Subject: Cap for solvent waste canisters

Hello,

Our liquid chromatographs run their waste into plastic canisters, and today the lines hang loose in the open neck. We need a safety waste cap with ports. It closes the canister, takes the waste lines, and lets the displaced air out only through a carbon filter. We would take 5,000 a year.

The necks are S55 (DIN 51): 53.2 to 54.0 mm over the thread, 5 mm pitch, with a flat rim from 43 to 49.5 mm across. Each cap takes four capillaries (one of 1.6 mm outside diameter, one of 2.3, two of 3.2) and three drain hoses with bores from 6 to 11 mm. The line ports should have the usual laboratory threads, 1/4-28 UNF and NPT 1/8. Our filter has a male GL14 stem, 10 mm long, that seals on its end. On top we want a closable M30 x 3.5 opening for our funnels and level gauges, which have flat heads and 16 mm stems. On busy benches a second set of ports should fit there too.

Technicians change canisters with the lines connected, so the lines must not twist. Closing should take no more than 3 turns by gloved hand; allow for 4 N m. Hoses are pushed on with up to 50 N. Each hose brings up to 100 mL/min with as little as 50 mm of fall, and all lines together bring 0.4 L/min. The waste is water, methanol, ethanol, acetonitrile and dilute acids. The closed cap must hold 0.04 bar, and stay tight for weeks at 10 to 40 °C.

Canisters stand side by side. Filter and hoses apart, nothing may reach more than 65 mm from the neck's axis, and the hoses must leave at least 50° above level. Please stay under 300 g, because an empty canister tips easily.

We know you as a plastics machining shop with some small moulding. You told us that you have no thread mill or taper tap, and that your mould slides draw only square to each other.

---

**Lines that stay still**

Seven lines stay connected while the canister is changed, so whatever carries them must stand still while something else turns on the neck. One way is a swivel between the ported part and a screwed cap. That puts a moving seal in the solvent path. The other way is a loose ring outside: it turns on the neck thread and only presses the rest down. Then every seal is static, so I take the ring.

The ring needs a shoulder to press on, and that shoulder has to be wider than the ring's hole. Below the hole sits a flange 49.5 mm across, which covers the canister's rim; above it sits a ported body 65 mm across. A ring with a 44.4 mm hole passes neither. So I split the still part in two: a neck insert with the flange, and a body that screws into it after the ring is on. A small bead, 45.2 mm across, snaps through the ring's hole and leaves the ring 0.4 mm of axial play.

From the ring's mouth to the canister's rim is 13.3 mm, or 2.7 turns at 5 mm pitch. At 4 N m, with friction of 0.2 in the thread and 0.1 on the shoulder, the thrust is 4,000 / (26 × 0.23 + 23.7 × 0.1) ≈ 480 N. On the 306 mm² where ring and flange meet, that is 1.6 MPa, which PTFE bears. The ring's 3 mm top bends at about 480 × 3.6 / (171 × 1.5) = 7 MPa, low for polypropylene.

The ring also drags the insert round with 480 × 0.1 × 23.7 ≈ 1.1 N m, in the direction that unscrews the body. So the body goes in at 3 N m. With friction of 0.1 that clamps the joint with about 3,000 / (16.7 × 0.1 + 13.9 × 0.155) ≈ 780 N, and it lets go at about 780 × (16.7 × 0.1 + 13.9 × 0.075) ≈ 2,100 N mm, or 2.1 N m. Creep lowers that: what weeks leave of it is to be tested, and below 1.1 N m the joint needs a lock, which the model lacks.

**Eight ports round one bore**

Waste must fall in with only 50 mm of head, and air must get out. Vertical ports in a flat lid would suit the hoses, but at the radius where eight ports fit they come out beside the neck insert and need cross-drillings. Level ports don't drain, and a straight barb 38 mm long on a 32.5 mm radius reaches 70 mm, over the limit. I put the ports on a cone, square to its face, so that each is one straight hole that falls 35° into a central 20 mm bore. The mouths lie 27.7 mm from the axis and the holes' axes enter the bore 3.3 mm above the body's shoulder. At 50°, which the hoses would like, the same holes would cut through the shoulder where body and insert seal. So the hose barbs make up the difference with a 30° bend.

The waste runs down the bore and drips from the insert's skirt. The skirt is 36 mm across in a 43 mm neck opening and ends 21.8 mm below the rim, well away from the seal. Air takes the same bore up and leaves through a 7 mm passage: 0.4 L/min is only 0.17 m/s there.

The spigot under the body has the same M30 × 3.5 thread as the opening on top, so a second body can screw into the first. Its end lands on the funnel at the port's floor, and its shoulder stands 5.3 mm above the collar. A second body is to be made without the filter port, which would vent into the room; its air leaves through the first one's filter. That version isn't drawn yet.

**Sealing with a plastic that creeps**

The body could be stainless steel, but its 57 cm³ would weigh 450 g. Moulded polypropylene would need threaded cores unscrewing in nine directions. PTFE stands all the waste, gives about 125 g, and is soft enough to seal against itself without gaskets. It can't be melt-moulded, so body, insert and centre plug are turned from rod. Its fault is creep, so each joint needs some reserve.

At the neck, a plain PTFE face would relax within weeks, and a bare FKM O-ring would swell in acetonitrile. I use both: a 0.5 mm PTFE lip touches the rim, and a 44 × 2.5 mm O-ring behind it keeps pressing. The groove is 2.1 mm wide, a squeeze of 0.4 / 2.5 = 16%. A slit carries on inward behind the lip, so that it can follow an uneven rim.

The body seats on a flat shoulder in the insert. Above its thread is a band 0.1 mm larger than the insert's bore, which keeps the joint shut if the body is turned back by most of a turn. The centre plug seals under its flat head.

For the capillaries, a flat-bottomed port needs a loose ferrule on each tube. I make the fitting's own nose the ferrule. A 30° seat wedges it onto the tube during the last 150° or so, and the head stops 1.5 mm clear of the body. The fittings are PFA, which can be moulded and resists the same liquids.

The hose thread is a taper, and its cut-back crests leave a spiral leak path. Below the thread I add a plain seat on the same 1 in 16 taper, and the barb ends in a nose 0.2 mm larger that wedges into it over 2.7 mm. There is no hard stop, so each tip can be set pointing up.

**Making and building it**

The body takes two chuckings, then a tilted indexing fixture. With no thread mill or taper tap, the filter and hose ports are threaded on the lathe with a single point; the capillary ports are seated and tapped on the mill. The filter thread runs out into an undercut, so the stem reaches the flat floor at 9.5 mm. The thinnest wall round the port threads is 1.5 mm, between the undercuts of the filter port and the centre port.

The ring is moulded in polypropylene on an unscrewing core, so its thread runs right up to the ceiling. Barbs are polypropylene too, at 15,000 a year. Their bore is two straight tapered legs meeting in the bend. Since slides draw only square to each other, one core pin is a slide and the other a loose pin pulled by hand. That is labour I accept for the bend.

The O-ring is the only bought part. Assembly starts from the insert, with the O-ring fitted from below and the rest from above:

1. Stretch the O-ring over the lip.
2. Snap the ring over the bead.
3. Hold the insert on a 27 mm hexagon key and screw in the body.
4. Fit the plug, the barbs and, with the two spares, four blue fittings, and put a stub in each barb and fitting. Pack the green and violet fittings loose.
5. Leak-test on a master neck.

**Check against the brief**

- S55 neck: met. The ring's thread clears it by 0.3 to 0.7 mm a side.
- Lines, filter and M30 opening: sizes met, for tubes of 1.6, 2.3 and 3.2 mm, hose bores of 5 to 11.5 mm, and 16 mm stems in a port 16.5 mm deep. How well a second body seals on the funnel is to be tested.
- Lines don't twist: met only with a hand on the body; missed without one. The lip grips the rim about as hard as the ring drags, so the last part-turn of closing and the first of opening need steadying. Can your technicians keep a hand on the body for both? If not, the drag under the ring has to come down. How is still to be worked out, and the model below doesn't have it.
- 3 turns: met, 2.7 at most. 4 N m: met in the ring, at 7 MPa where polypropylene yields at about 30; the O-ring, which passes the 480 N on to the rim, is to be tested at that load.
- 50 N on a hose: met. The push acts 7.8 mm off the barb's hexagon at its foot, and 390 N mm / 52 mm³ plus 1 MPa of compression is about 8 MPa, against the same 30.
- 100 mL/min a hose: met by calculation. With 2.5 velocity heads lost, 50 mm of fall gives √(2 × 9.81 × 0.05 / 2.5) ≈ 0.63 m/s in the 2.8 mm bore, 230 mL/min.
- 0.4 L/min of air: met, with under 1 Pa lost in the port.
- 0.04 bar, and weeks at 10 to 40 °C: to be tested, also with stubs in unused ports.
- Waste liquids: met by choice of material; the FKM sits behind PTFE.
- Reach: met, 57 mm of 65, or 62 mm where 11 mm of a stub stands out of a barb. Hose angle: met, 62° at the worst barb for 50° asked.
- Mass: met, about 230 g of 300. Missed with a second body, at 355 g before its barbs and fittings: does your limit hold there too? Then that body must lose 55 g or more.

Weak spots, which stay open:

- Flat-bottomed 1/4-28 fittings won't seal in the cone seats. Do you use any? Then the seats must change.
- An unused port vents past the filter until somebody blanks it. That puts solvent vapour in the room, so each cap, and each second body, comes with seven 25 mm stubs of 3.2 mm PTFE rod and two spare blue fittings. A blue fitting fits any of the capillary ports and grips a stub as it grips a capillary. In a barb, whose bore narrows from 3.5 mm at the tip to 2.8 mm, a stub jams about 14 mm in. Stubs and spares aren't in the model yet, and caps must leave us with all seven line ports blanked.
- About 30 N sideways on a barb's tip, 16 mm off the port's axis, can turn it (estimated 0.5 N m hold); a holder for the hoses is still to be designed.
- A capillary fitting needs about 0.25 N m, which is 70 N at the rim of a 7 mm head and hard on bare fingers; a key for its 6.2 mm flats has to be added.
- The body should be held when the plug is undone, which the instructions must say.

design.py (build123d, millimetres) builds the pieces and their assembly, and ends with product, the parts list, where each made piece names the folder of its shop programs. Its other words: bodies: what moves as one, the first standing still; joins: how the copies of a body hold; joints: a tree, each at 0 in the pose drawn; stops: copies that meet at the end of a range; order: each copy with the way it comes from, and how far; show: about six seconds of the product at work; yearly: how many are made in a year; spec: the ratings, loads, sizes and flows of such a product.

FILE: design.py
"""S55 safety waste cap: a ported PTFE body on a neck insert, held to the canister by a freely turning ring."""
from math import cos, radians, sin, tan

from build123d import *


# Threads: major diameter, pitch
S55_D, S55_PITCH = 54.6, 5  # S55 (DIN 51) cap thread, for necks of 53.2 to 54.0
M30_D, M30_PITCH = 30, 3.5  # M30 centre port and spigot
GL14_D, GL14_PITCH = 14.2, 2.5  # GL14 cap thread, for the exhaust filter
UNF_D, UNF_PITCH = 6.35, 0.907  # 1/4-28 UNF capillary ports
NPT_D, NPT_PITCH = 10.24, 0.941  # NPT 1/8 hose ports, at the gauge plane
NPT_TAPER, NPT_HAND_TIGHT, NPT_MALE_L = 1 / 16, 4.1, 6.7  # NPT 1/8: taper on the diameter, L1 and L2
M30_CORE, M30_ROOT = M30_D - M30_PITCH, 25.5
M30_LEAD_IN = (M30_D - M30_ROOT) / 2
EDGE = 0.5  # broken edges of turned pieces
DRAFT = 0.6  # degrees, on moulded pieces

# Screw ring; z = 0 at its mouth
RING_D, RING_H, RING_TOP, RING_ROUND = 59.6, 21.3, 3, 2.5
RING_FLANGE_D, RING_FLANGE_H = 67, 4
RING_HOLE = 44.4
RING_LEAD_IN, CEILING_BLEND = 1, 1
CEILING_Z = RING_H - RING_TOP  # the thread runs out into the ceiling, so that its core unscrews
RIBS, RIB_W, RIB_H, RIB_TIP_D, RIB_ROUND = 8, 3.8, 19.8, 65.8, 1.6
RIB_BLEND, FLANGE_BLEND = 0.6, 0.4
RING_TURN = -8.5

# Neck insert; z = 0 at its drip edge
DRIP_D = 36
KEY_AF, KEY_ROUND, KEY_H = 27.3, 3, 8  # socket for the 27 mm hexagon key that holds the insert while the body is tightened
FLANGE_D, FLANGE_Z, FLANGE_H = 49.5, 21.8, 5  # covers the rim of an S55 neck
LIP_T, LIP_ROOT_D, SLIT_W = 0.5, DRIP_D, 0.8  # the slit frees a long lip, which shields the O-ring and follows the rim
SEAL_BORE, SEAL_CORD, GROOVE_W = 44, 2.5, 2.1  # squeezed 16% with the lip flat, as it lies on a neck
JOURNAL_D, RING_PLAY = 44, 0.4
BEAD_D, BEAD_H, BEAD_LAND = 45.2, 1.3, 0.5  # snaps through the ring
SEAT_D, SEAT_Z = 37, 30.5  # takes the body's shoulder
BAND_BORE, BAND_BORE_L = 30.5, 8  # takes the body's sealing band and the run-out of its thread
RIM_BORE = 42  # a groove round the seat leaves the bead on a thin rim that gives
RING_Z = FLANGE_Z + FLANGE_H + RING_TOP - RING_H
BEAD_Z = RING_Z + RING_H + RING_PLAY

# Body; z = 0 at the shoulder above its spigot
BODY_H, COLLAR_D, COLLAR_FOOT_D, COLLAR_Z = 34, 42, 44.5, 23.5
SKIRT_D, SKIRT_ROUND, CONE_ANGLE = 65, 3, 35
UNDER_ANGLE = 22
SPIGOT_L, SPIGOT_THREAD_Z, BORE_D = 22, -7, 20
BAND_D, BAND_L, BAND_LEAD_IN = BAND_BORE + 0.1, 4, 1.3  # a plug seal above the spigot's thread: tight in the insert for the whole last turn
SOCKET_L, FUNNEL_H = 16.5, 1.5  # centre port: the plug clears its floor, and a second body's spigot seals on the funnel
SOCKET_RELIEF_D, SOCKET_RELIEF_W, SOCKET_MOUTH_L = 30.2, 4, 3.5  # its thread runs out into an undercut; a plain mouth clears the spigot's run-out
SOCKET_THREAD_L = SOCKET_L - SOCKET_RELIEF_W
PORT_SLANT = 9.5  # from the collar down the cone to the ports, which stand square to it
VENT_AT, FITTINGS_AT, BARBS_AT = -144, (-108, -72, -36, 0), (38, 82, 126)
PORT_THROUGH = 26  # every port opens into the bore
VENT_CORE, VENT_L, VENT_BORE = 12.5, 9.5, 7  # the core clears a GL14 stem's root of 12.1; the stem's rim seals on the flat floor
VENT_RELIEF_D, VENT_RELIEF_W = 14.3, 2.65  # the thread runs out into an undercut, so that the stem reaches the floor
VENT_THREAD_L, VENT_LEAD_IN = VENT_L - VENT_RELIEF_W, 0.8  # the first turn is chamfered from this depth, where the mouth is whole
UNF_THREAD_L, UNF_CORE, UNF_L, UNF_BORE = 8.5, 5.5, 9.9, 3.3
UNF_COUNTERSINK, NPT_COUNTERSINK = 6.9, 11.4  # lead-ins of 0.7 and 1.2, down to the cores
CONE_SEAT_ANGLE = 30
NPT_GAUGE_Z, NPT_THREAD_L, NPT_L, NPT_BORE = -1.2, 8, 9.5, 5  # the gauge plane lies where the lead-in meets the core
NPT_CORE = 9  # the standard's core is 8.7
HOSE_SEAT_D, HOSE_SEAT_L = 8, 15  # a plain seat below the thread, on the same taper: its size at the gauge plane, and its depth
NPT_LEVELS = (1, *range(-2, -NPT_THREAD_L - 1, -1))  # heights down the taper thread, mostly about a turn apart

# Centre plug; z = 0 under its head
PLUG_D, PLUG_AF, PLUG_H, PLUG_CHAMFER = 41.5, 37, 12, 2.3
PLUG_L, PLUG_RELIEF = 16, 4
PLUG_TURN = 5.5

# Hose barb; z = 0 at the port's mouth
BARB_MAKE_UP = 0.9  # a turn past hand-tight: the thread is wedged 0.06 into the PTFE
BARB_END_Z = NPT_GAUGE_Z - NPT_HAND_TIGHT - BARB_MAKE_UP  # where its thread ends
BARB_NOSE_L, BARB_SQUEEZE = 7, 0.2  # a plain nose, this much larger than its seat, shuts the spiral gap along the thread and holds the tip up
BARB_NOSE_Z = BARB_END_Z - BARB_NOSE_L
HEX_AF, HEX_Z, HEX_TOP = 8, BARB_END_Z + NPT_MALE_L, 11  # for an 8 mm spanner
TUBE_D, BEND_R, BEND_ANGLE = 6.9, 19, 30
BARB_STEPS = [(12.5, 0.1), (9.4, 8.3), (7.2, 8.4), (7.2, 10.3),  # diameter and height of three cones, for hose bores of 5 to 11.5
              (9.3, 10.4), (6.4, 16.5), (6.2, 20.1),
              (7.1, 20.2), (5, 25), (5, 26.6), (4.4, 27)]
BARB_BLEND = 1
BARB_TURNS = (-5, 5, 20)  # where each comes to rest in its thread
BARB_BORE, OUTLET_D, OUTLET_L = 2.8, 4, 12  # two straight legs meet in the bend

# Capillary fitting; z = 0 at the port's mouth
HEAD_AF, HEAD_D, HEAD_Z, HEAD_H, HEAD_CHAMFER = 6.2, 7, 1.5, 6.3, 0.3
FLUTES_AT, FLUTE_W, FLUTE_DEPTH, FLUTE_ROUND, FLUTE_Z = (60, 120, 240, 300), 2.3, 0.3, 0.5, 2.7
NOTCH_DEPTH = 0.3
RELIEF_D, RELIEF_W = 5.7, 0.5
FITTING_BORE, FITTING_MOUTH = 3.4, 4.3
FITTING_THREAD_L, NOSE_D, GRIP_L = 6.5, 5.4, 2.5  # the slender nose is the ferrule
NOSE_TIP_D, NOSE_LIP = 3.6, 0.5  # the nose runs down to this size, or to this wall round its tube
NOSE_SQUEEZE = 0.2  # when tight, the nose is this much larger than its seat
TUBES = {"blue": 3.2, "violet": 2.3, "green": 1.6}
LIP_SQUEEZE = 0.05  # the nose's lip is this much smaller than the tube, which is pushed through it
FITTING_TURNS = (155, 112, 120, 110)  # where each comes to rest in its thread


def polar(centre, radius, angle):
    return centre[0] + radius * cos(radians(angle)), centre[1] + radius * sin(radians(angle))


def drafted(height):
    return height * tan(radians(DRAFT))


def cone_seat_z(d):
    """Height in a capillary port at which its cone seat is d across."""
    return -UNF_L - (UNF_CORE - d) / 2 / tan(radians(CONE_SEAT_ANGLE / 2))


def tapered(d, z):
    """The diameter at height z in a hose port of what is d at its gauge plane."""
    return d + (z - NPT_GAUGE_Z) * NPT_TAPER


COLLAR_FOOT = (COLLAR_FOOT_D / 2, COLLAR_Z)
CONE_END_R = SKIRT_D / 2 - SKIRT_ROUND * (1 - cos(radians(CONE_ANGLE)))
CONE_END = (CONE_END_R, COLLAR_Z - (CONE_END_R - COLLAR_FOOT_D / 2) / tan(radians(CONE_ANGLE)))
SKIRT_CENTRE = polar(CONE_END, -SKIRT_ROUND, CONE_ANGLE)
UNDER_END = polar(SKIRT_CENTRE, SKIRT_ROUND, UNDER_ANGLE - 90)
SHOULDER_R = UNDER_END[0] - UNDER_END[1] / tan(radians(UNDER_ANGLE))
PORT_R, PORT_Z = polar(COLLAR_FOOT, PORT_SLANT, CONE_ANGLE - 90)
KNEE_L = BEND_R * tan(radians(BEND_ANGLE / 2))
KNEE = Pos(0, 0, HEX_TOP + KNEE_L)  # where the barb's two axes meet
NOZZLE = KNEE * Rot(0, -BEND_ANGLE, 0) * Pos(0, 0, KNEE_L)
HEAD_TOP = HEAD_Z + HEAD_H
HOSE_SEAT = [(tapered(HOSE_SEAT_D, z), z) for z in (-NPT_L - EDGE, -HOSE_SEAT_L)]  # from the end of its lead-in to its floor
BARB_NOSE = [(tapered(HOSE_SEAT_D + BARB_SQUEEZE, z) / 2, z) for z in (BARB_NOSE_Z + EDGE, BARB_END_Z)]  # from its chamfer to its root


def port(azimuth):
    """A port's mouth on the body: z out of the port, x down the cone."""
    return Rot(0, 0, azimuth) * Pos(PORT_R, 0, PORT_Z) * Rot(0, 90 - CONE_ANGLE, 0)


def turned(*outline):
    """A solid of revolution about z, from (radius, height) corners."""
    with BuildPart() as solid:
        with BuildSketch(Plane.XZ):
            Polygon(*outline, align=None)
        revolve(axis=Axis.Z)
    return solid.part


def port_hole(*wall):
    """A port from the (diameter, height) corners of its wall; the last diameter goes on as its passage."""
    corners = [(wall[0][0], 1), *wall, (wall[-1][0], -PORT_THROUGH)]
    return turned((0, 1), *[(d / 2, z) for d, z in corners], (0, -PORT_THROUGH))


def make_body():
    vent = port_hole((GL14_D, -VENT_THREAD_L), (VENT_RELIEF_D, -VENT_THREAD_L), (VENT_RELIEF_D, -VENT_L), (VENT_BORE, -VENT_L))
    capillary = port_hole((UNF_COUNTERSINK, 0), (UNF_D, (UNF_D - UNF_COUNTERSINK) / 2), (UNF_D, -UNF_THREAD_L),
                          (UNF_CORE, -UNF_THREAD_L), (UNF_CORE, -UNF_L), (UNF_BORE, cone_seat_z(UNF_BORE)))
    hose = port_hole((NPT_COUNTERSINK, 0), *[(tapered(NPT_D, z), z) for z in ((NPT_D - NPT_COUNTERSINK) / 2, -NPT_THREAD_L)],
                     *[(tapered(NPT_CORE, z), z) for z in (-NPT_THREAD_L, -NPT_L)], *HOSE_SEAT, (NPT_BORE, -HOSE_SEAT_L))
    with BuildPart() as body:
        with BuildSketch(Plane.XZ):
            with BuildLine():
                Polyline(CONE_END, COLLAR_FOOT, (COLLAR_D / 2, BODY_H),
                         (M30_D / 2 + EDGE, BODY_H), (SOCKET_RELIEF_D / 2, BODY_H - EDGE),  # centre port
                         (SOCKET_RELIEF_D / 2, BODY_H - SOCKET_MOUTH_L), (M30_D / 2, BODY_H - SOCKET_MOUTH_L), (M30_D / 2, BODY_H - SOCKET_THREAD_L),
                         (SOCKET_RELIEF_D / 2, BODY_H - SOCKET_THREAD_L), (SOCKET_RELIEF_D / 2, BODY_H - SOCKET_L),
                         (M30_CORE / 2, BODY_H - SOCKET_L), (BORE_D / 2, BODY_H - SOCKET_L - FUNNEL_H),
                         (BORE_D / 2, -SPIGOT_L), (M30_ROOT / 2, -SPIGOT_L),  # spigot
                         (M30_D / 2, M30_LEAD_IN - SPIGOT_L), (M30_D / 2, -BAND_L - BAND_LEAD_IN),
                         (BAND_D / 2, -BAND_L), (BAND_D / 2, 0), (SHOULDER_R, 0), UNDER_END)  # sealing band and shoulder
                RadiusArc(CONE_END, UNDER_END, SKIRT_ROUND)
            make_face()
        revolve(axis=Axis.Z)
        for hole, azimuths in ((vent, [VENT_AT]), (capillary, FITTINGS_AT), (hose, BARBS_AT)):
            with Locations(*map(port, azimuths)):
                add(hole, mode=Mode.SUBTRACT)
    return body.part


def make_neck_insert():
    top, flange_top = BEAD_Z + BEAD_H, FLANGE_Z + FLANGE_H
    with BuildPart() as insert:
        with BuildSketch(Plane.XZ):
            Polygon((M30_CORE / 2, 0), (DRIP_D / 2 - EDGE, 0), (DRIP_D / 2, EDGE), (DRIP_D / 2, FLANGE_Z),
                    (FLANGE_D / 2, FLANGE_Z), (FLANGE_D / 2, flange_top), (JOURNAL_D / 2, flange_top),
                    (JOURNAL_D / 2, BEAD_Z), (BEAD_D / 2, BEAD_Z), (BEAD_D / 2, BEAD_Z + BEAD_LAND), (JOURNAL_D / 2, top),  # bead
                    (RIM_BORE / 2, top), (RIM_BORE / 2, flange_top), (SEAT_D / 2, flange_top), (SEAT_D / 2, SEAT_Z),
                    (BAND_BORE / 2 + EDGE / 2, SEAT_Z), (BAND_BORE / 2, SEAT_Z - EDGE), (BAND_BORE / 2, SEAT_Z - BAND_BORE_L),  # bore for the band
                    (M30_D / 2, SEAT_Z - BAND_BORE_L), (M30_D / 2, KEY_H), (M30_CORE / 2, KEY_H), align=None)  # thread for the spigot
            for root_d, width in ((SEAL_BORE, GROOVE_W), (LIP_ROOT_D, SLIT_W)):  # O-ring groove and slit
                with Locations((root_d / 2, FLANGE_Z + LIP_T)):
                    Rectangle((FLANGE_D - root_d) / 2, width, align=Align.MIN, mode=Mode.SUBTRACT)
        revolve(axis=Axis.Z)
        with BuildSketch() as socket:
            RegularPolygon(KEY_AF / 2, 6, major_radius=False)
            fillet(socket.vertices(), KEY_ROUND)
        extrude(amount=KEY_H, mode=Mode.SUBTRACT)
    return insert.part


def make_neck_seal():
    with BuildPart() as seal:
        Torus((SEAL_BORE + SEAL_CORD) / 2, SEAL_CORD / 2)
    return seal.part


def make_screw_ring():
    with BuildPart() as rib:
        with BuildSketch(Plane.XY.offset(RING_FLANGE_H)):
            with Locations((S55_D / 2, 0)):
                SlotOverall(RIB_TIP_D - S55_D, RIB_W)
        extrude(amount=RIB_H - RING_FLANGE_H, taper=DRAFT)
        fillet(rib.edges().group_by(Axis.Z)[-1], RIB_ROUND)
    with BuildPart() as ring:
        with BuildSketch(Plane.XY.offset(RING_FLANGE_H).rotated((0, 0, 180 / RIBS))):
            Circle(RING_D / 2)
        extrude(amount=RING_H - RING_FLANGE_H, taper=DRAFT)
        fillet(ring.edges().group_by(Axis.Z)[-1], RING_ROUND)
        with PolarLocations(0, RIBS):
            add(rib.part)
        fillet(ring.edges(Select.NEW).filter_by(lambda edge: edge.center().Z > RING_FLANGE_H + 1), RIB_BLEND)
        with BuildSketch():
            Circle(RING_FLANGE_D / 2)
        extrude(amount=RING_FLANGE_H, taper=DRAFT)
        fillet(ring.faces().filter_by(Plane.XY).sort_by(Axis.Z)[1].inner_wires()[0].edges(), FLANGE_BLEND)
        with BuildSketch(Plane.XZ) as inside:  # thread, shoulder, and the hole with its lead-in for the bead
            Polygon((0, 0), (S55_D / 2 + RING_LEAD_IN, 0), (S55_D / 2, RING_LEAD_IN), (S55_D / 2, CEILING_Z),
                    (RING_HOLE / 2 + EDGE, CEILING_Z), (RING_HOLE / 2 + drafted(RING_TOP), CEILING_Z + RING_LEAD_IN),
                    (RING_HOLE / 2, RING_H), (0, RING_H), align=None)
            fillet(inside.vertices().sort_by_distance((S55_D / 2, CEILING_Z))[0], CEILING_BLEND)
        revolve(axis=Axis.Z, mode=Mode.SUBTRACT)
    return ring.part


def make_centre_plug():
    with BuildPart() as plug:
        with BuildSketch(Plane.XZ):
            Polygon((0, -PLUG_L), (M30_ROOT / 2, -PLUG_L), (M30_D / 2, M30_LEAD_IN - PLUG_L),
                    (M30_D / 2, -PLUG_RELIEF), (M30_ROOT / 2, -PLUG_RELIEF), (M30_ROOT / 2, 0),  # thread relief
                    (PLUG_D / 2 - EDGE, 0), (PLUG_D / 2, EDGE), (PLUG_D / 2, PLUG_H - PLUG_CHAMFER),
                    (PLUG_D / 2 - PLUG_CHAMFER, PLUG_H), (0, PLUG_H), align=None)
        revolve(axis=Axis.Z)
        with BuildSketch():
            RegularPolygon(PLUG_AF / 2, 6, major_radius=False, rotation=30)
        extrude(amount=PLUG_L, both=True, mode=Mode.INTERSECT)
    return plug.part


def barb_cores(past=0):
    """The barb's passage, run on past its ends: a tapered leg from each end, mitred at the knee."""
    r, step, knee = BARB_BORE / 2, BARB_NOSE_Z + OUTLET_L, HEX_TOP + KNEE_L
    outlet, tip = BARB_NOSE_Z - past, BARB_STEPS[-1][1] + past
    stem = turned((0, knee + r), (r, knee + r), (r + drafted(knee - step), step + r), (OUTLET_D / 2, step),
                  (OUTLET_D / 2 + drafted(step - outlet), outlet), (0, outlet))
    nozzle = NOZZLE * turned((0, -KNEE_L - r), (r, -KNEE_L - r), (r + drafted(tip + KNEE_L + r), tip), (0, tip))
    mitre = Plane(KNEE * Rot(0, -BEND_ANGLE / 2, 0))
    return stem.split(mitre, Keep.BOTTOM), nozzle.split(mitre, Keep.TOP)


def make_hose_barb(cored=True):
    start_z = BARB_END_Z + NPT_D / 2 - BARB_NOSE[-1][0]
    stem = turned((0, BARB_NOSE_Z), (BARB_NOSE[0][0] - EDGE, BARB_NOSE_Z), *BARB_NOSE,  # sealing nose, then the thread
                  *[(tapered(NPT_D, z + BARB_MAKE_UP) / 2, z) for z in (start_z, HEX_Z)],
                  (NPT_D / 2, HEX_Z), (NPT_D / 2, HEX_TOP - 2 * EDGE), (TUBE_D / 2, HEX_TOP), (0, HEX_TOP))
    nozzle = turned((0, 0), (TUBE_D / 2 + 2 * BARB_BLEND, 0), *[(d / 2, z) for d, z in BARB_STEPS], (0, BARB_STEPS[-1][1]))
    cores = barb_cores()
    with BuildPart() as barb:
        add(stem)
        with BuildSketch(Plane.XY.offset(HEX_Z)):  # spanner flats, with two corners on the parting
            Circle(NPT_D)
            RegularPolygon(HEX_AF / 2, 6, major_radius=False, mode=Mode.SUBTRACT)
        extrude(amount=HEX_TOP, mode=Mode.SUBTRACT)
        with BuildSketch(Plane.XY.offset(HEX_TOP)):
            Circle(TUBE_D / 2)
        revolve(axis=Axis((-BEND_R, 0, HEX_TOP), (0, -1, 0)), revolution_arc=BEND_ANGLE)
        add(NOZZLE * nozzle)
        tube_ends = barb.edges().filter_by(GeomType.CIRCLE).filter_by(lambda edge: abs(edge.radius - TUBE_D / 2) < 0.01)
        fillet(tube_ends.sort_by(Axis.Z)[-1], BARB_BLEND)
        if cored:
            add(cores, mode=Mode.SUBTRACT)
    return barb.part


def nose(tube):
    """The (radius, height) corners of the fitting's cone: its tip and its shoulder."""
    return [(d / 2, cone_seat_z(d - NOSE_SQUEEZE)) for d in (max(NOSE_TIP_D, tube + 2 * NOSE_LIP), NOSE_D)]


def fitting_core(tube):
    """The fitting's passage: wide in the head, with a land in the nose that narrows to a lip and grips the tube."""
    r, tip_z = (tube - LIP_SQUEEZE) / 2, nose(tube)[0][1]
    grip_z = tip_z + GRIP_L
    return turned((0, tip_z), (r, tip_z), (r + drafted(GRIP_L), grip_z),
                  (FITTING_BORE / 2, grip_z + 1), (FITTING_BORE / 2 + drafted(HEAD_TOP - 2 - grip_z), HEAD_TOP - 1),
                  (FITTING_MOUTH / 2, HEAD_TOP - NOTCH_DEPTH), (FITTING_MOUTH / 2 + NOTCH_DEPTH / 2, HEAD_TOP), (0, HEAD_TOP))


def make_fitting(tube):
    core, (tip, shoulder) = fitting_core(tube), nose(tube)
    with BuildPart() as fitting:
        with BuildSketch(Plane.XZ):
            Polygon((0, tip[1]), tip, shoulder, (NOSE_D / 2, -FITTING_THREAD_L - EDGE),
                    (UNF_D / 2, -FITTING_THREAD_L), (UNF_D / 2, HEAD_Z - 2 * RELIEF_W), (RELIEF_D / 2, HEAD_Z - RELIEF_W), (RELIEF_D / 2, HEAD_Z),
                    (HEAD_D / 2, HEAD_Z + HEAD_CHAMFER), (HEAD_D / 2 - drafted(HEAD_H), HEAD_TOP - HEAD_CHAMFER),
                    (HEAD_D / 2 - HEAD_CHAMFER, HEAD_TOP), (0, HEAD_TOP), align=None)
        revolve(axis=Axis.Z)
        for angle in range(0, 360, 60):
            with BuildSketch(Plane.XY.rotated((0, 0, angle)).offset(HEAD_Z)):  # flat
                with Locations((HEAD_AF / 2, 0)):
                    Rectangle(HEAD_AF, HEAD_AF, align=(Align.MIN, Align.CENTER))
            extrude(amount=HEAD_H, taper=-DRAFT, mode=Mode.SUBTRACT)
        for angle in FLUTES_AT:
            with BuildSketch(Plane.XY.rotated((0, 0, angle)).offset(FLUTE_Z)):  # finger flute
                with Locations((HEAD_AF / 2 - FLUTE_DEPTH, 0)):
                    RectangleRounded(FLUTE_W, FLUTE_W, FLUTE_ROUND, align=(Align.MIN, Align.CENTER))
            extrude(amount=HEAD_H, taper=-DRAFT, mode=Mode.SUBTRACT)
            with Locations(Rot(0, 0, angle) * Pos(HEAD_AF / 2, 0, HEAD_TOP)):  # its notch in the crown
                Box(HEAD_AF / 2, FLUTE_W - FLUTE_ROUND, 2 * NOTCH_DEPTH, mode=Mode.SUBTRACT)
        add(core, mode=Mode.SUBTRACT)
    return fitting.part


def make_blue_fitting():
    return make_fitting(TUBES["blue"])


def make_green_fitting():
    return make_fitting(TUBES["green"])


def make_violet_fitting():
    return make_fitting(TUBES["violet"])


ON_BODY = Pos(0, 0, SEAT_Z)
RING_PLACE = Pos(0, 0, RING_Z) * Rot(0, 0, RING_TURN)
PLUG_PLACE = ON_BODY * Pos(0, 0, BODY_H) * Rot(0, 0, PLUG_TURN)
BARB_PLACES = [ON_BODY * port(a) * Rot(0, 0, turn) for a, turn in zip(BARBS_AT, BARB_TURNS)]
FITTING_PLACES = [ON_BODY * port(a) * Rot(0, 0, turn) for a, turn in zip(FITTINGS_AT, FITTING_TURNS)]

if __name__ == "__main__":
    barb, blue = make_hose_barb(), make_blue_fitting()
    assembly = Compound(children=[
        Location() * make_neck_insert(),  # Neck insert-1
        Pos(0, 0, FLANGE_Z + LIP_T + GROOVE_W / 2) * make_neck_seal(),  # Neck seal-1
        RING_PLACE * make_screw_ring(),  # Screw ring-1
        ON_BODY * make_body(),  # Body-1
        PLUG_PLACE * make_centre_plug(),  # Centre plug-1
        *[place * barb for place in BARB_PLACES],  # Hose barb
        FITTING_PLACES[0] * blue,  # Blue fitting-1
        FITTING_PLACES[1] * make_green_fitting(),  # Green fitting-1
        FITTING_PLACES[2] * make_violet_fitting(),  # Violet fitting-1
        FITTING_PLACES[3] * blue,  # Blue fitting-2
    ])


def point(place, x=0, y=0, z=0):
    return list((place * Pos(x, y, z)).position)


def thread(male, d, pitch, low, high, place=Location()):
    return {"male": male, "d": d, "pitch": pitch, "from": point(place, z=low), "to": point(place, z=high)}


def screw(name, copy, place, pitch, undone, on="body", into="Body-1"):
    """A piece that unscrews along its own axis; tightened, friction keeps it."""
    return {"name": name, "type": "screw", "on": on, "moves": name, "at": point(place), "axis": Plane(place).z_dir,
            "pitch": pitch, "range": [0, undone], "comes_out": True, "holds_by": [copy, into]}


RING_THREAD = thread(False, S55_D, S55_PITCH, 0, CEILING_Z)  # a buttress thread with crests of 50.2, which pass the flange
BARB_THREAD = thread(True, NPT_D, NPT_PITCH, BARB_END_Z, HEX_Z)
FITTING_THREAD = thread(True, UNF_D, UNF_PITCH, -FITTING_THREAD_L, HEAD_Z - 2 * RELIEF_W)
FITTINGS = ("Blue fitting-1", "Green fitting-1", "Violet fitting-1", "Blue fitting-2")
BODY_OUT, PLUG_OUT, BARB_OUT, FITTING_OUT = (round(360 * length / pitch) for length, pitch in (
    (SPIGOT_L, M30_PITCH), (PLUG_L, M30_PITCH), (-BARB_END_Z, NPT_PITCH), (FITTING_THREAD_L, UNF_PITCH)))
RING_ON = -900  # two and a half turns down the neck
BARB_WEDGES = round(360 * BARB_MAKE_UP / NPT_PITCH)  # degrees before home at which each seal begins to press
BARB_ENTERS = round(360 * (HOSE_SEAT[0][1] - BARB_NOSE_Z - EDGE) / NPT_PITCH)
NOSE_WEDGES = round(360 * (cone_seat_z(NOSE_D) - cone_seat_z(NOSE_D - NOSE_SQUEEZE)) / UNF_PITCH)
BODY_CATCHES, BAND_ENTERS = (round(360 * length / M30_PITCH) for length in (SPIGOT_L - BAND_BORE_L, BAND_L))
FILTER_HOME = round(360 * (VENT_L - VENT_LEAD_IN) / GL14_PITCH)
SCREWED_IN = {
    "plug": ("Centre plug-1", PLUG_PLACE, M30_PITCH, PLUG_OUT),
    **{f"barb {n + 1}": (f"Hose barb-{n + 1}", place, NPT_PITCH, BARB_OUT) for n, place in enumerate(BARB_PLACES)},
    **{f"fitting {n + 1}": (FITTINGS[n], place, UNF_PITCH, FITTING_OUT) for n, place in enumerate(FITTING_PLACES)},
}
DRAIN = [0, 0, 2]
ESTIMATE = "estimated from the usual forces and turns for such caps, not measured"

product = {
    "name": "S55 safety waste cap with ports",
    "yearly": 5000,
    "pieces": {
        "Body": {"folder": "body", "material": "PTFE", "finish": "white plastic", "threads": [
            thread(True, M30_D, M30_PITCH, -SPIGOT_L, SPIGOT_THREAD_Z),
            thread(False, M30_D, M30_PITCH, BODY_H - SOCKET_THREAD_L, BODY_H - SOCKET_MOUTH_L),
            thread(False, GL14_D, GL14_PITCH, -VENT_THREAD_L, 0, port(VENT_AT)),
            *[thread(False, UNF_D, UNF_PITCH, -UNF_THREAD_L, 0, port(a)) for a in FITTINGS_AT],
            *[thread(False, NPT_D, NPT_PITCH, -NPT_THREAD_L, 0, port(a)) for a in BARBS_AT]]},
        "Neck insert": {"folder": "neck_insert", "material": "PTFE", "finish": "white plastic",
                        "threads": [thread(False, M30_D, M30_PITCH, KEY_H, SEAT_Z - BAND_BORE_L)]},
        "Centre plug": {"folder": "centre_plug", "material": "PTFE", "finish": "white plastic",
                        "threads": [thread(True, M30_D, M30_PITCH, -PLUG_L, -PLUG_RELIEF)]},
        "Screw ring": {"folder": "screw_ring", "material": "PP", "finish": "black plastic", "threads": [RING_THREAD]},
        "Hose barb": {"folder": "hose_barb", "material": "PP", "finish": "#24507c plastic", "threads": [BARB_THREAD]},
        "Blue fitting": {"folder": "blue_fitting", "material": "PFA", "finish": "#24507c plastic", "threads": [FITTING_THREAD]},
        "Green fitting": {"folder": "green_fitting", "material": "PFA", "finish": "#2f7536 plastic", "threads": [FITTING_THREAD]},
        "Violet fitting": {"folder": "violet_fitting", "material": "PFA", "finish": "#68307f plastic", "threads": [FITTING_THREAD]},
        "Neck seal": {"bought": "ORING 44x2.5", "material": "rubber FKM", "finish": "black rubber"},
    },
    "bodies": {"insert": ["Neck insert-1", "Neck seal-1"], "ring": ["Screw ring-1"], "body": ["Body-1"],
               **{name: [copy] for name, (copy, *_) in SCREWED_IN.items()}},
    "joins": [["Screw ring-1", "Neck insert-1", "snap"]],  # the bead only keeps the ring on, and leaves it free to turn
    "joints": [{"name": "ring", "type": "hinge", "on": "insert", "moves": "ring", "at": [0, 0, RING_Z], "axis": [0, 0, 1]},  # on a canister it also draws the cap down
               screw("body", "Body-1", ON_BODY, M30_PITCH, BODY_OUT, on="insert", into="Neck insert-1"),
               *[screw(name, *how) for name, how in SCREWED_IN.items()]],
    "stops": [{"joint": "body", "at": 0, "between": ["Body-1", "Neck insert-1"]},
              *[{"joint": name, "at": 0, "between": [copy, "Body-1"]} for name, (copy, *_) in SCREWED_IN.items()]],
    "order": [
        {"put": ["Neck insert-1"]},
        {"put": ["Neck seal-1"], "from": [0, 0, -1], "travel": 30},  # stretched over the lip
        {"put": ["Screw ring-1"], "from": [0, 0, 1], "travel": 30},
        {"put": ["Body-1"], "from": [0, 0, 1], "travel": 30},
        *[{"put": [copy], "from": Plane(place).z_dir, "travel": 20} for copy, place, *_ in SCREWED_IN.values()],
    ],
    "show": [{"move": {"ring": RING_ON}, "seconds": 2}, {"move": {"fitting 2": FITTING_OUT, "plug": PLUG_OUT}, "seconds": 2},
             {"move": {"fitting 2": 0, "plug": 0}, "seconds": 2}],
    "spec": {
        "grams": 230, "bar": 0.05, "range_c": [5, 60], "meets": ["water", "ethanol", "methanol", "acetonitrile"],
        "wetted": ["Body-1", "Neck insert-1", "Centre plug-1", "Hose barb-1", "Hose barb-2", "Hose barb-3", *FITTINGS],
        "mates": [["Screw ring-1", "S55"], ["Body-1", "GL14 cap"], ["Body-1", "NPT 1/8"], ["Body-1", "M30"],
                  ["Body-1", "1/4-28 UNF"]],
        "loads": [{"joint": "ring", "newton_metres": 4},
                  {"on": "Hose barb-1", "newtons": 50, "way": -Plane(BARB_PLACES[0] * NOZZLE).z_dir, "at": point(BARB_PLACES[0] * NOZZLE, z=BARB_STEPS[4][1])}],
        "flows": [*[{"of": "solvent waste", "bar": 0.05, "in": point(place * NOZZLE, z=BARB_STEPS[-1][1] - 1), "out": DRAIN, "bore": 2.5} for place in BARB_PLACES],
                  *[{"of": "solvent waste", "bar": 0.05, "in": point(place, z=HEAD_TOP - 1), "out": DRAIN, "bore": 1.5} for place in FITTING_PLACES],
                  {"of": "air", "bar": 0.05, "in": DRAIN, "out": point(ON_BODY * port(VENT_AT), z=-2), "bore": VENT_BORE}],
        "acts": [
            {"act": "tighten the body, with a key in the insert", "joint": "body", "from": BODY_CATCHES, "to": 0, "grip": "Body-1", "hold": "Neck insert-1",
             "at": point(ON_BODY, y=-SKIRT_D / 2, z=SKIRT_CENTRE[1]), "by": [["Body-1", "Neck insert-1"]],
             "curve": [[BODY_CATCHES, 15], [BAND_ENTERS, 30], [20, 200], [0, 3000]], "source": "worked"},  # it then lets go at twice the plug's torque
            {"act": "screw in a hose barb", "joint": "barb 1", "from": BARB_OUT, "to": 0, "grip": "Hose barb-1", "hold": "Body-1",
             "at": point(BARB_PLACES[0], y=-HEX_AF / 2, z=HEX_TOP / 2), "by": [["Hose barb-1", "Body-1"]],
             "curve": [[BARB_OUT, 10], [BARB_ENTERS, 15], [BARB_WEDGES, 120], [BARB_WEDGES / 2, 300], [0, 500]], "source": "worked"},  # the nose wedges first, then the thread as well
            {"act": "fitting nut", "joint": "fitting 2", "from": FITTING_OUT, "to": 0, "grip": "Green fitting-1", "hold": "Body-1",
             "at": point(FITTING_PLACES[1], x=HEAD_AF / 2, z=HEAD_Z + HEAD_H / 2), "by": [["Green fitting-1", "Body-1"]],
             "curve": [[FITTING_OUT, 5], [NOSE_WEDGES, 10], [NOSE_WEDGES / 2, 120], [0, 250]], "source": ESTIMATE},
            {"act": "hose on barb", "mate": "hose of 6 mm bore", "hold": "Hose barb-1", "at": point(BARB_PLACES[0] * NOZZLE, z=BARB_STEPS[-1][1]),
             "by": ["stretch of the hose"], "curve": [[0, 0], [3, 3], [7, 22], [10, 20], [14, 40]], "source": ESTIMATE},
            {"act": "screw cap", "joint": "ring", "from": 0, "to": RING_ON, "grip": "Screw ring-1", "hold": "Body-1",
             "at": point(RING_PLACE, x=RIB_TIP_D / 2, z=RIB_H / 2), "by": [["Screw ring-1", "Neck insert-1"], "thread and rim of the canister"],
             "curve": [[0, 30], [RING_ON + 60, 60], [RING_ON + 30, 900], [RING_ON, 2500]], "source": ESTIMATE},
            {"act": "screw in the filter", "mate": "GL14 neck", "hold": "Body-1", "at": point(ON_BODY * port(VENT_AT)),
             "by": ["rim of the filter's stem on the port's floor"], "curve": [[0, 10], [FILTER_HOME - 45, 30], [FILTER_HOME, 500]], "source": ESTIMATE},
            {"act": "undo the centre plug", "joint": "plug", "from": 0, "to": PLUG_OUT, "grip": "Centre plug-1", "hold": "Body-1",
             "at": point(PLUG_PLACE, x=PLUG_AF / 2, z=PLUG_H / 2), "by": [["Centre plug-1", "Body-1"]],
             "curve": [[0, 1000], [15, 200], [30, 30], [PLUG_OUT, 15]], "source": ESTIMATE},
            {"act": "undo the ring", "joint": "ring", "from": RING_ON, "to": 0, "grip": "Screw ring-1", "hold": "Body-1",
             "at": point(RING_PLACE, x=RIB_TIP_D / 2, z=RIB_H / 2), "by": [["Screw ring-1", "Neck insert-1"], "thread and rim of the canister"],
             "curve": [[RING_ON, 1250], [RING_ON + 30, 450], [RING_ON + 60, 60], [0, 30]], "source": ESTIMATE},
            {"act": "lift", "mate": "S55 canister", "grip": "Body-1", "at": point(ON_BODY, x=COLLAR_D / 2, z=BODY_H - 3),
             "by": ["weight"], "curve": [[0, 0], [1, 2.3], [30, 2.3]], "source": "worked"},
        ],
    },
}
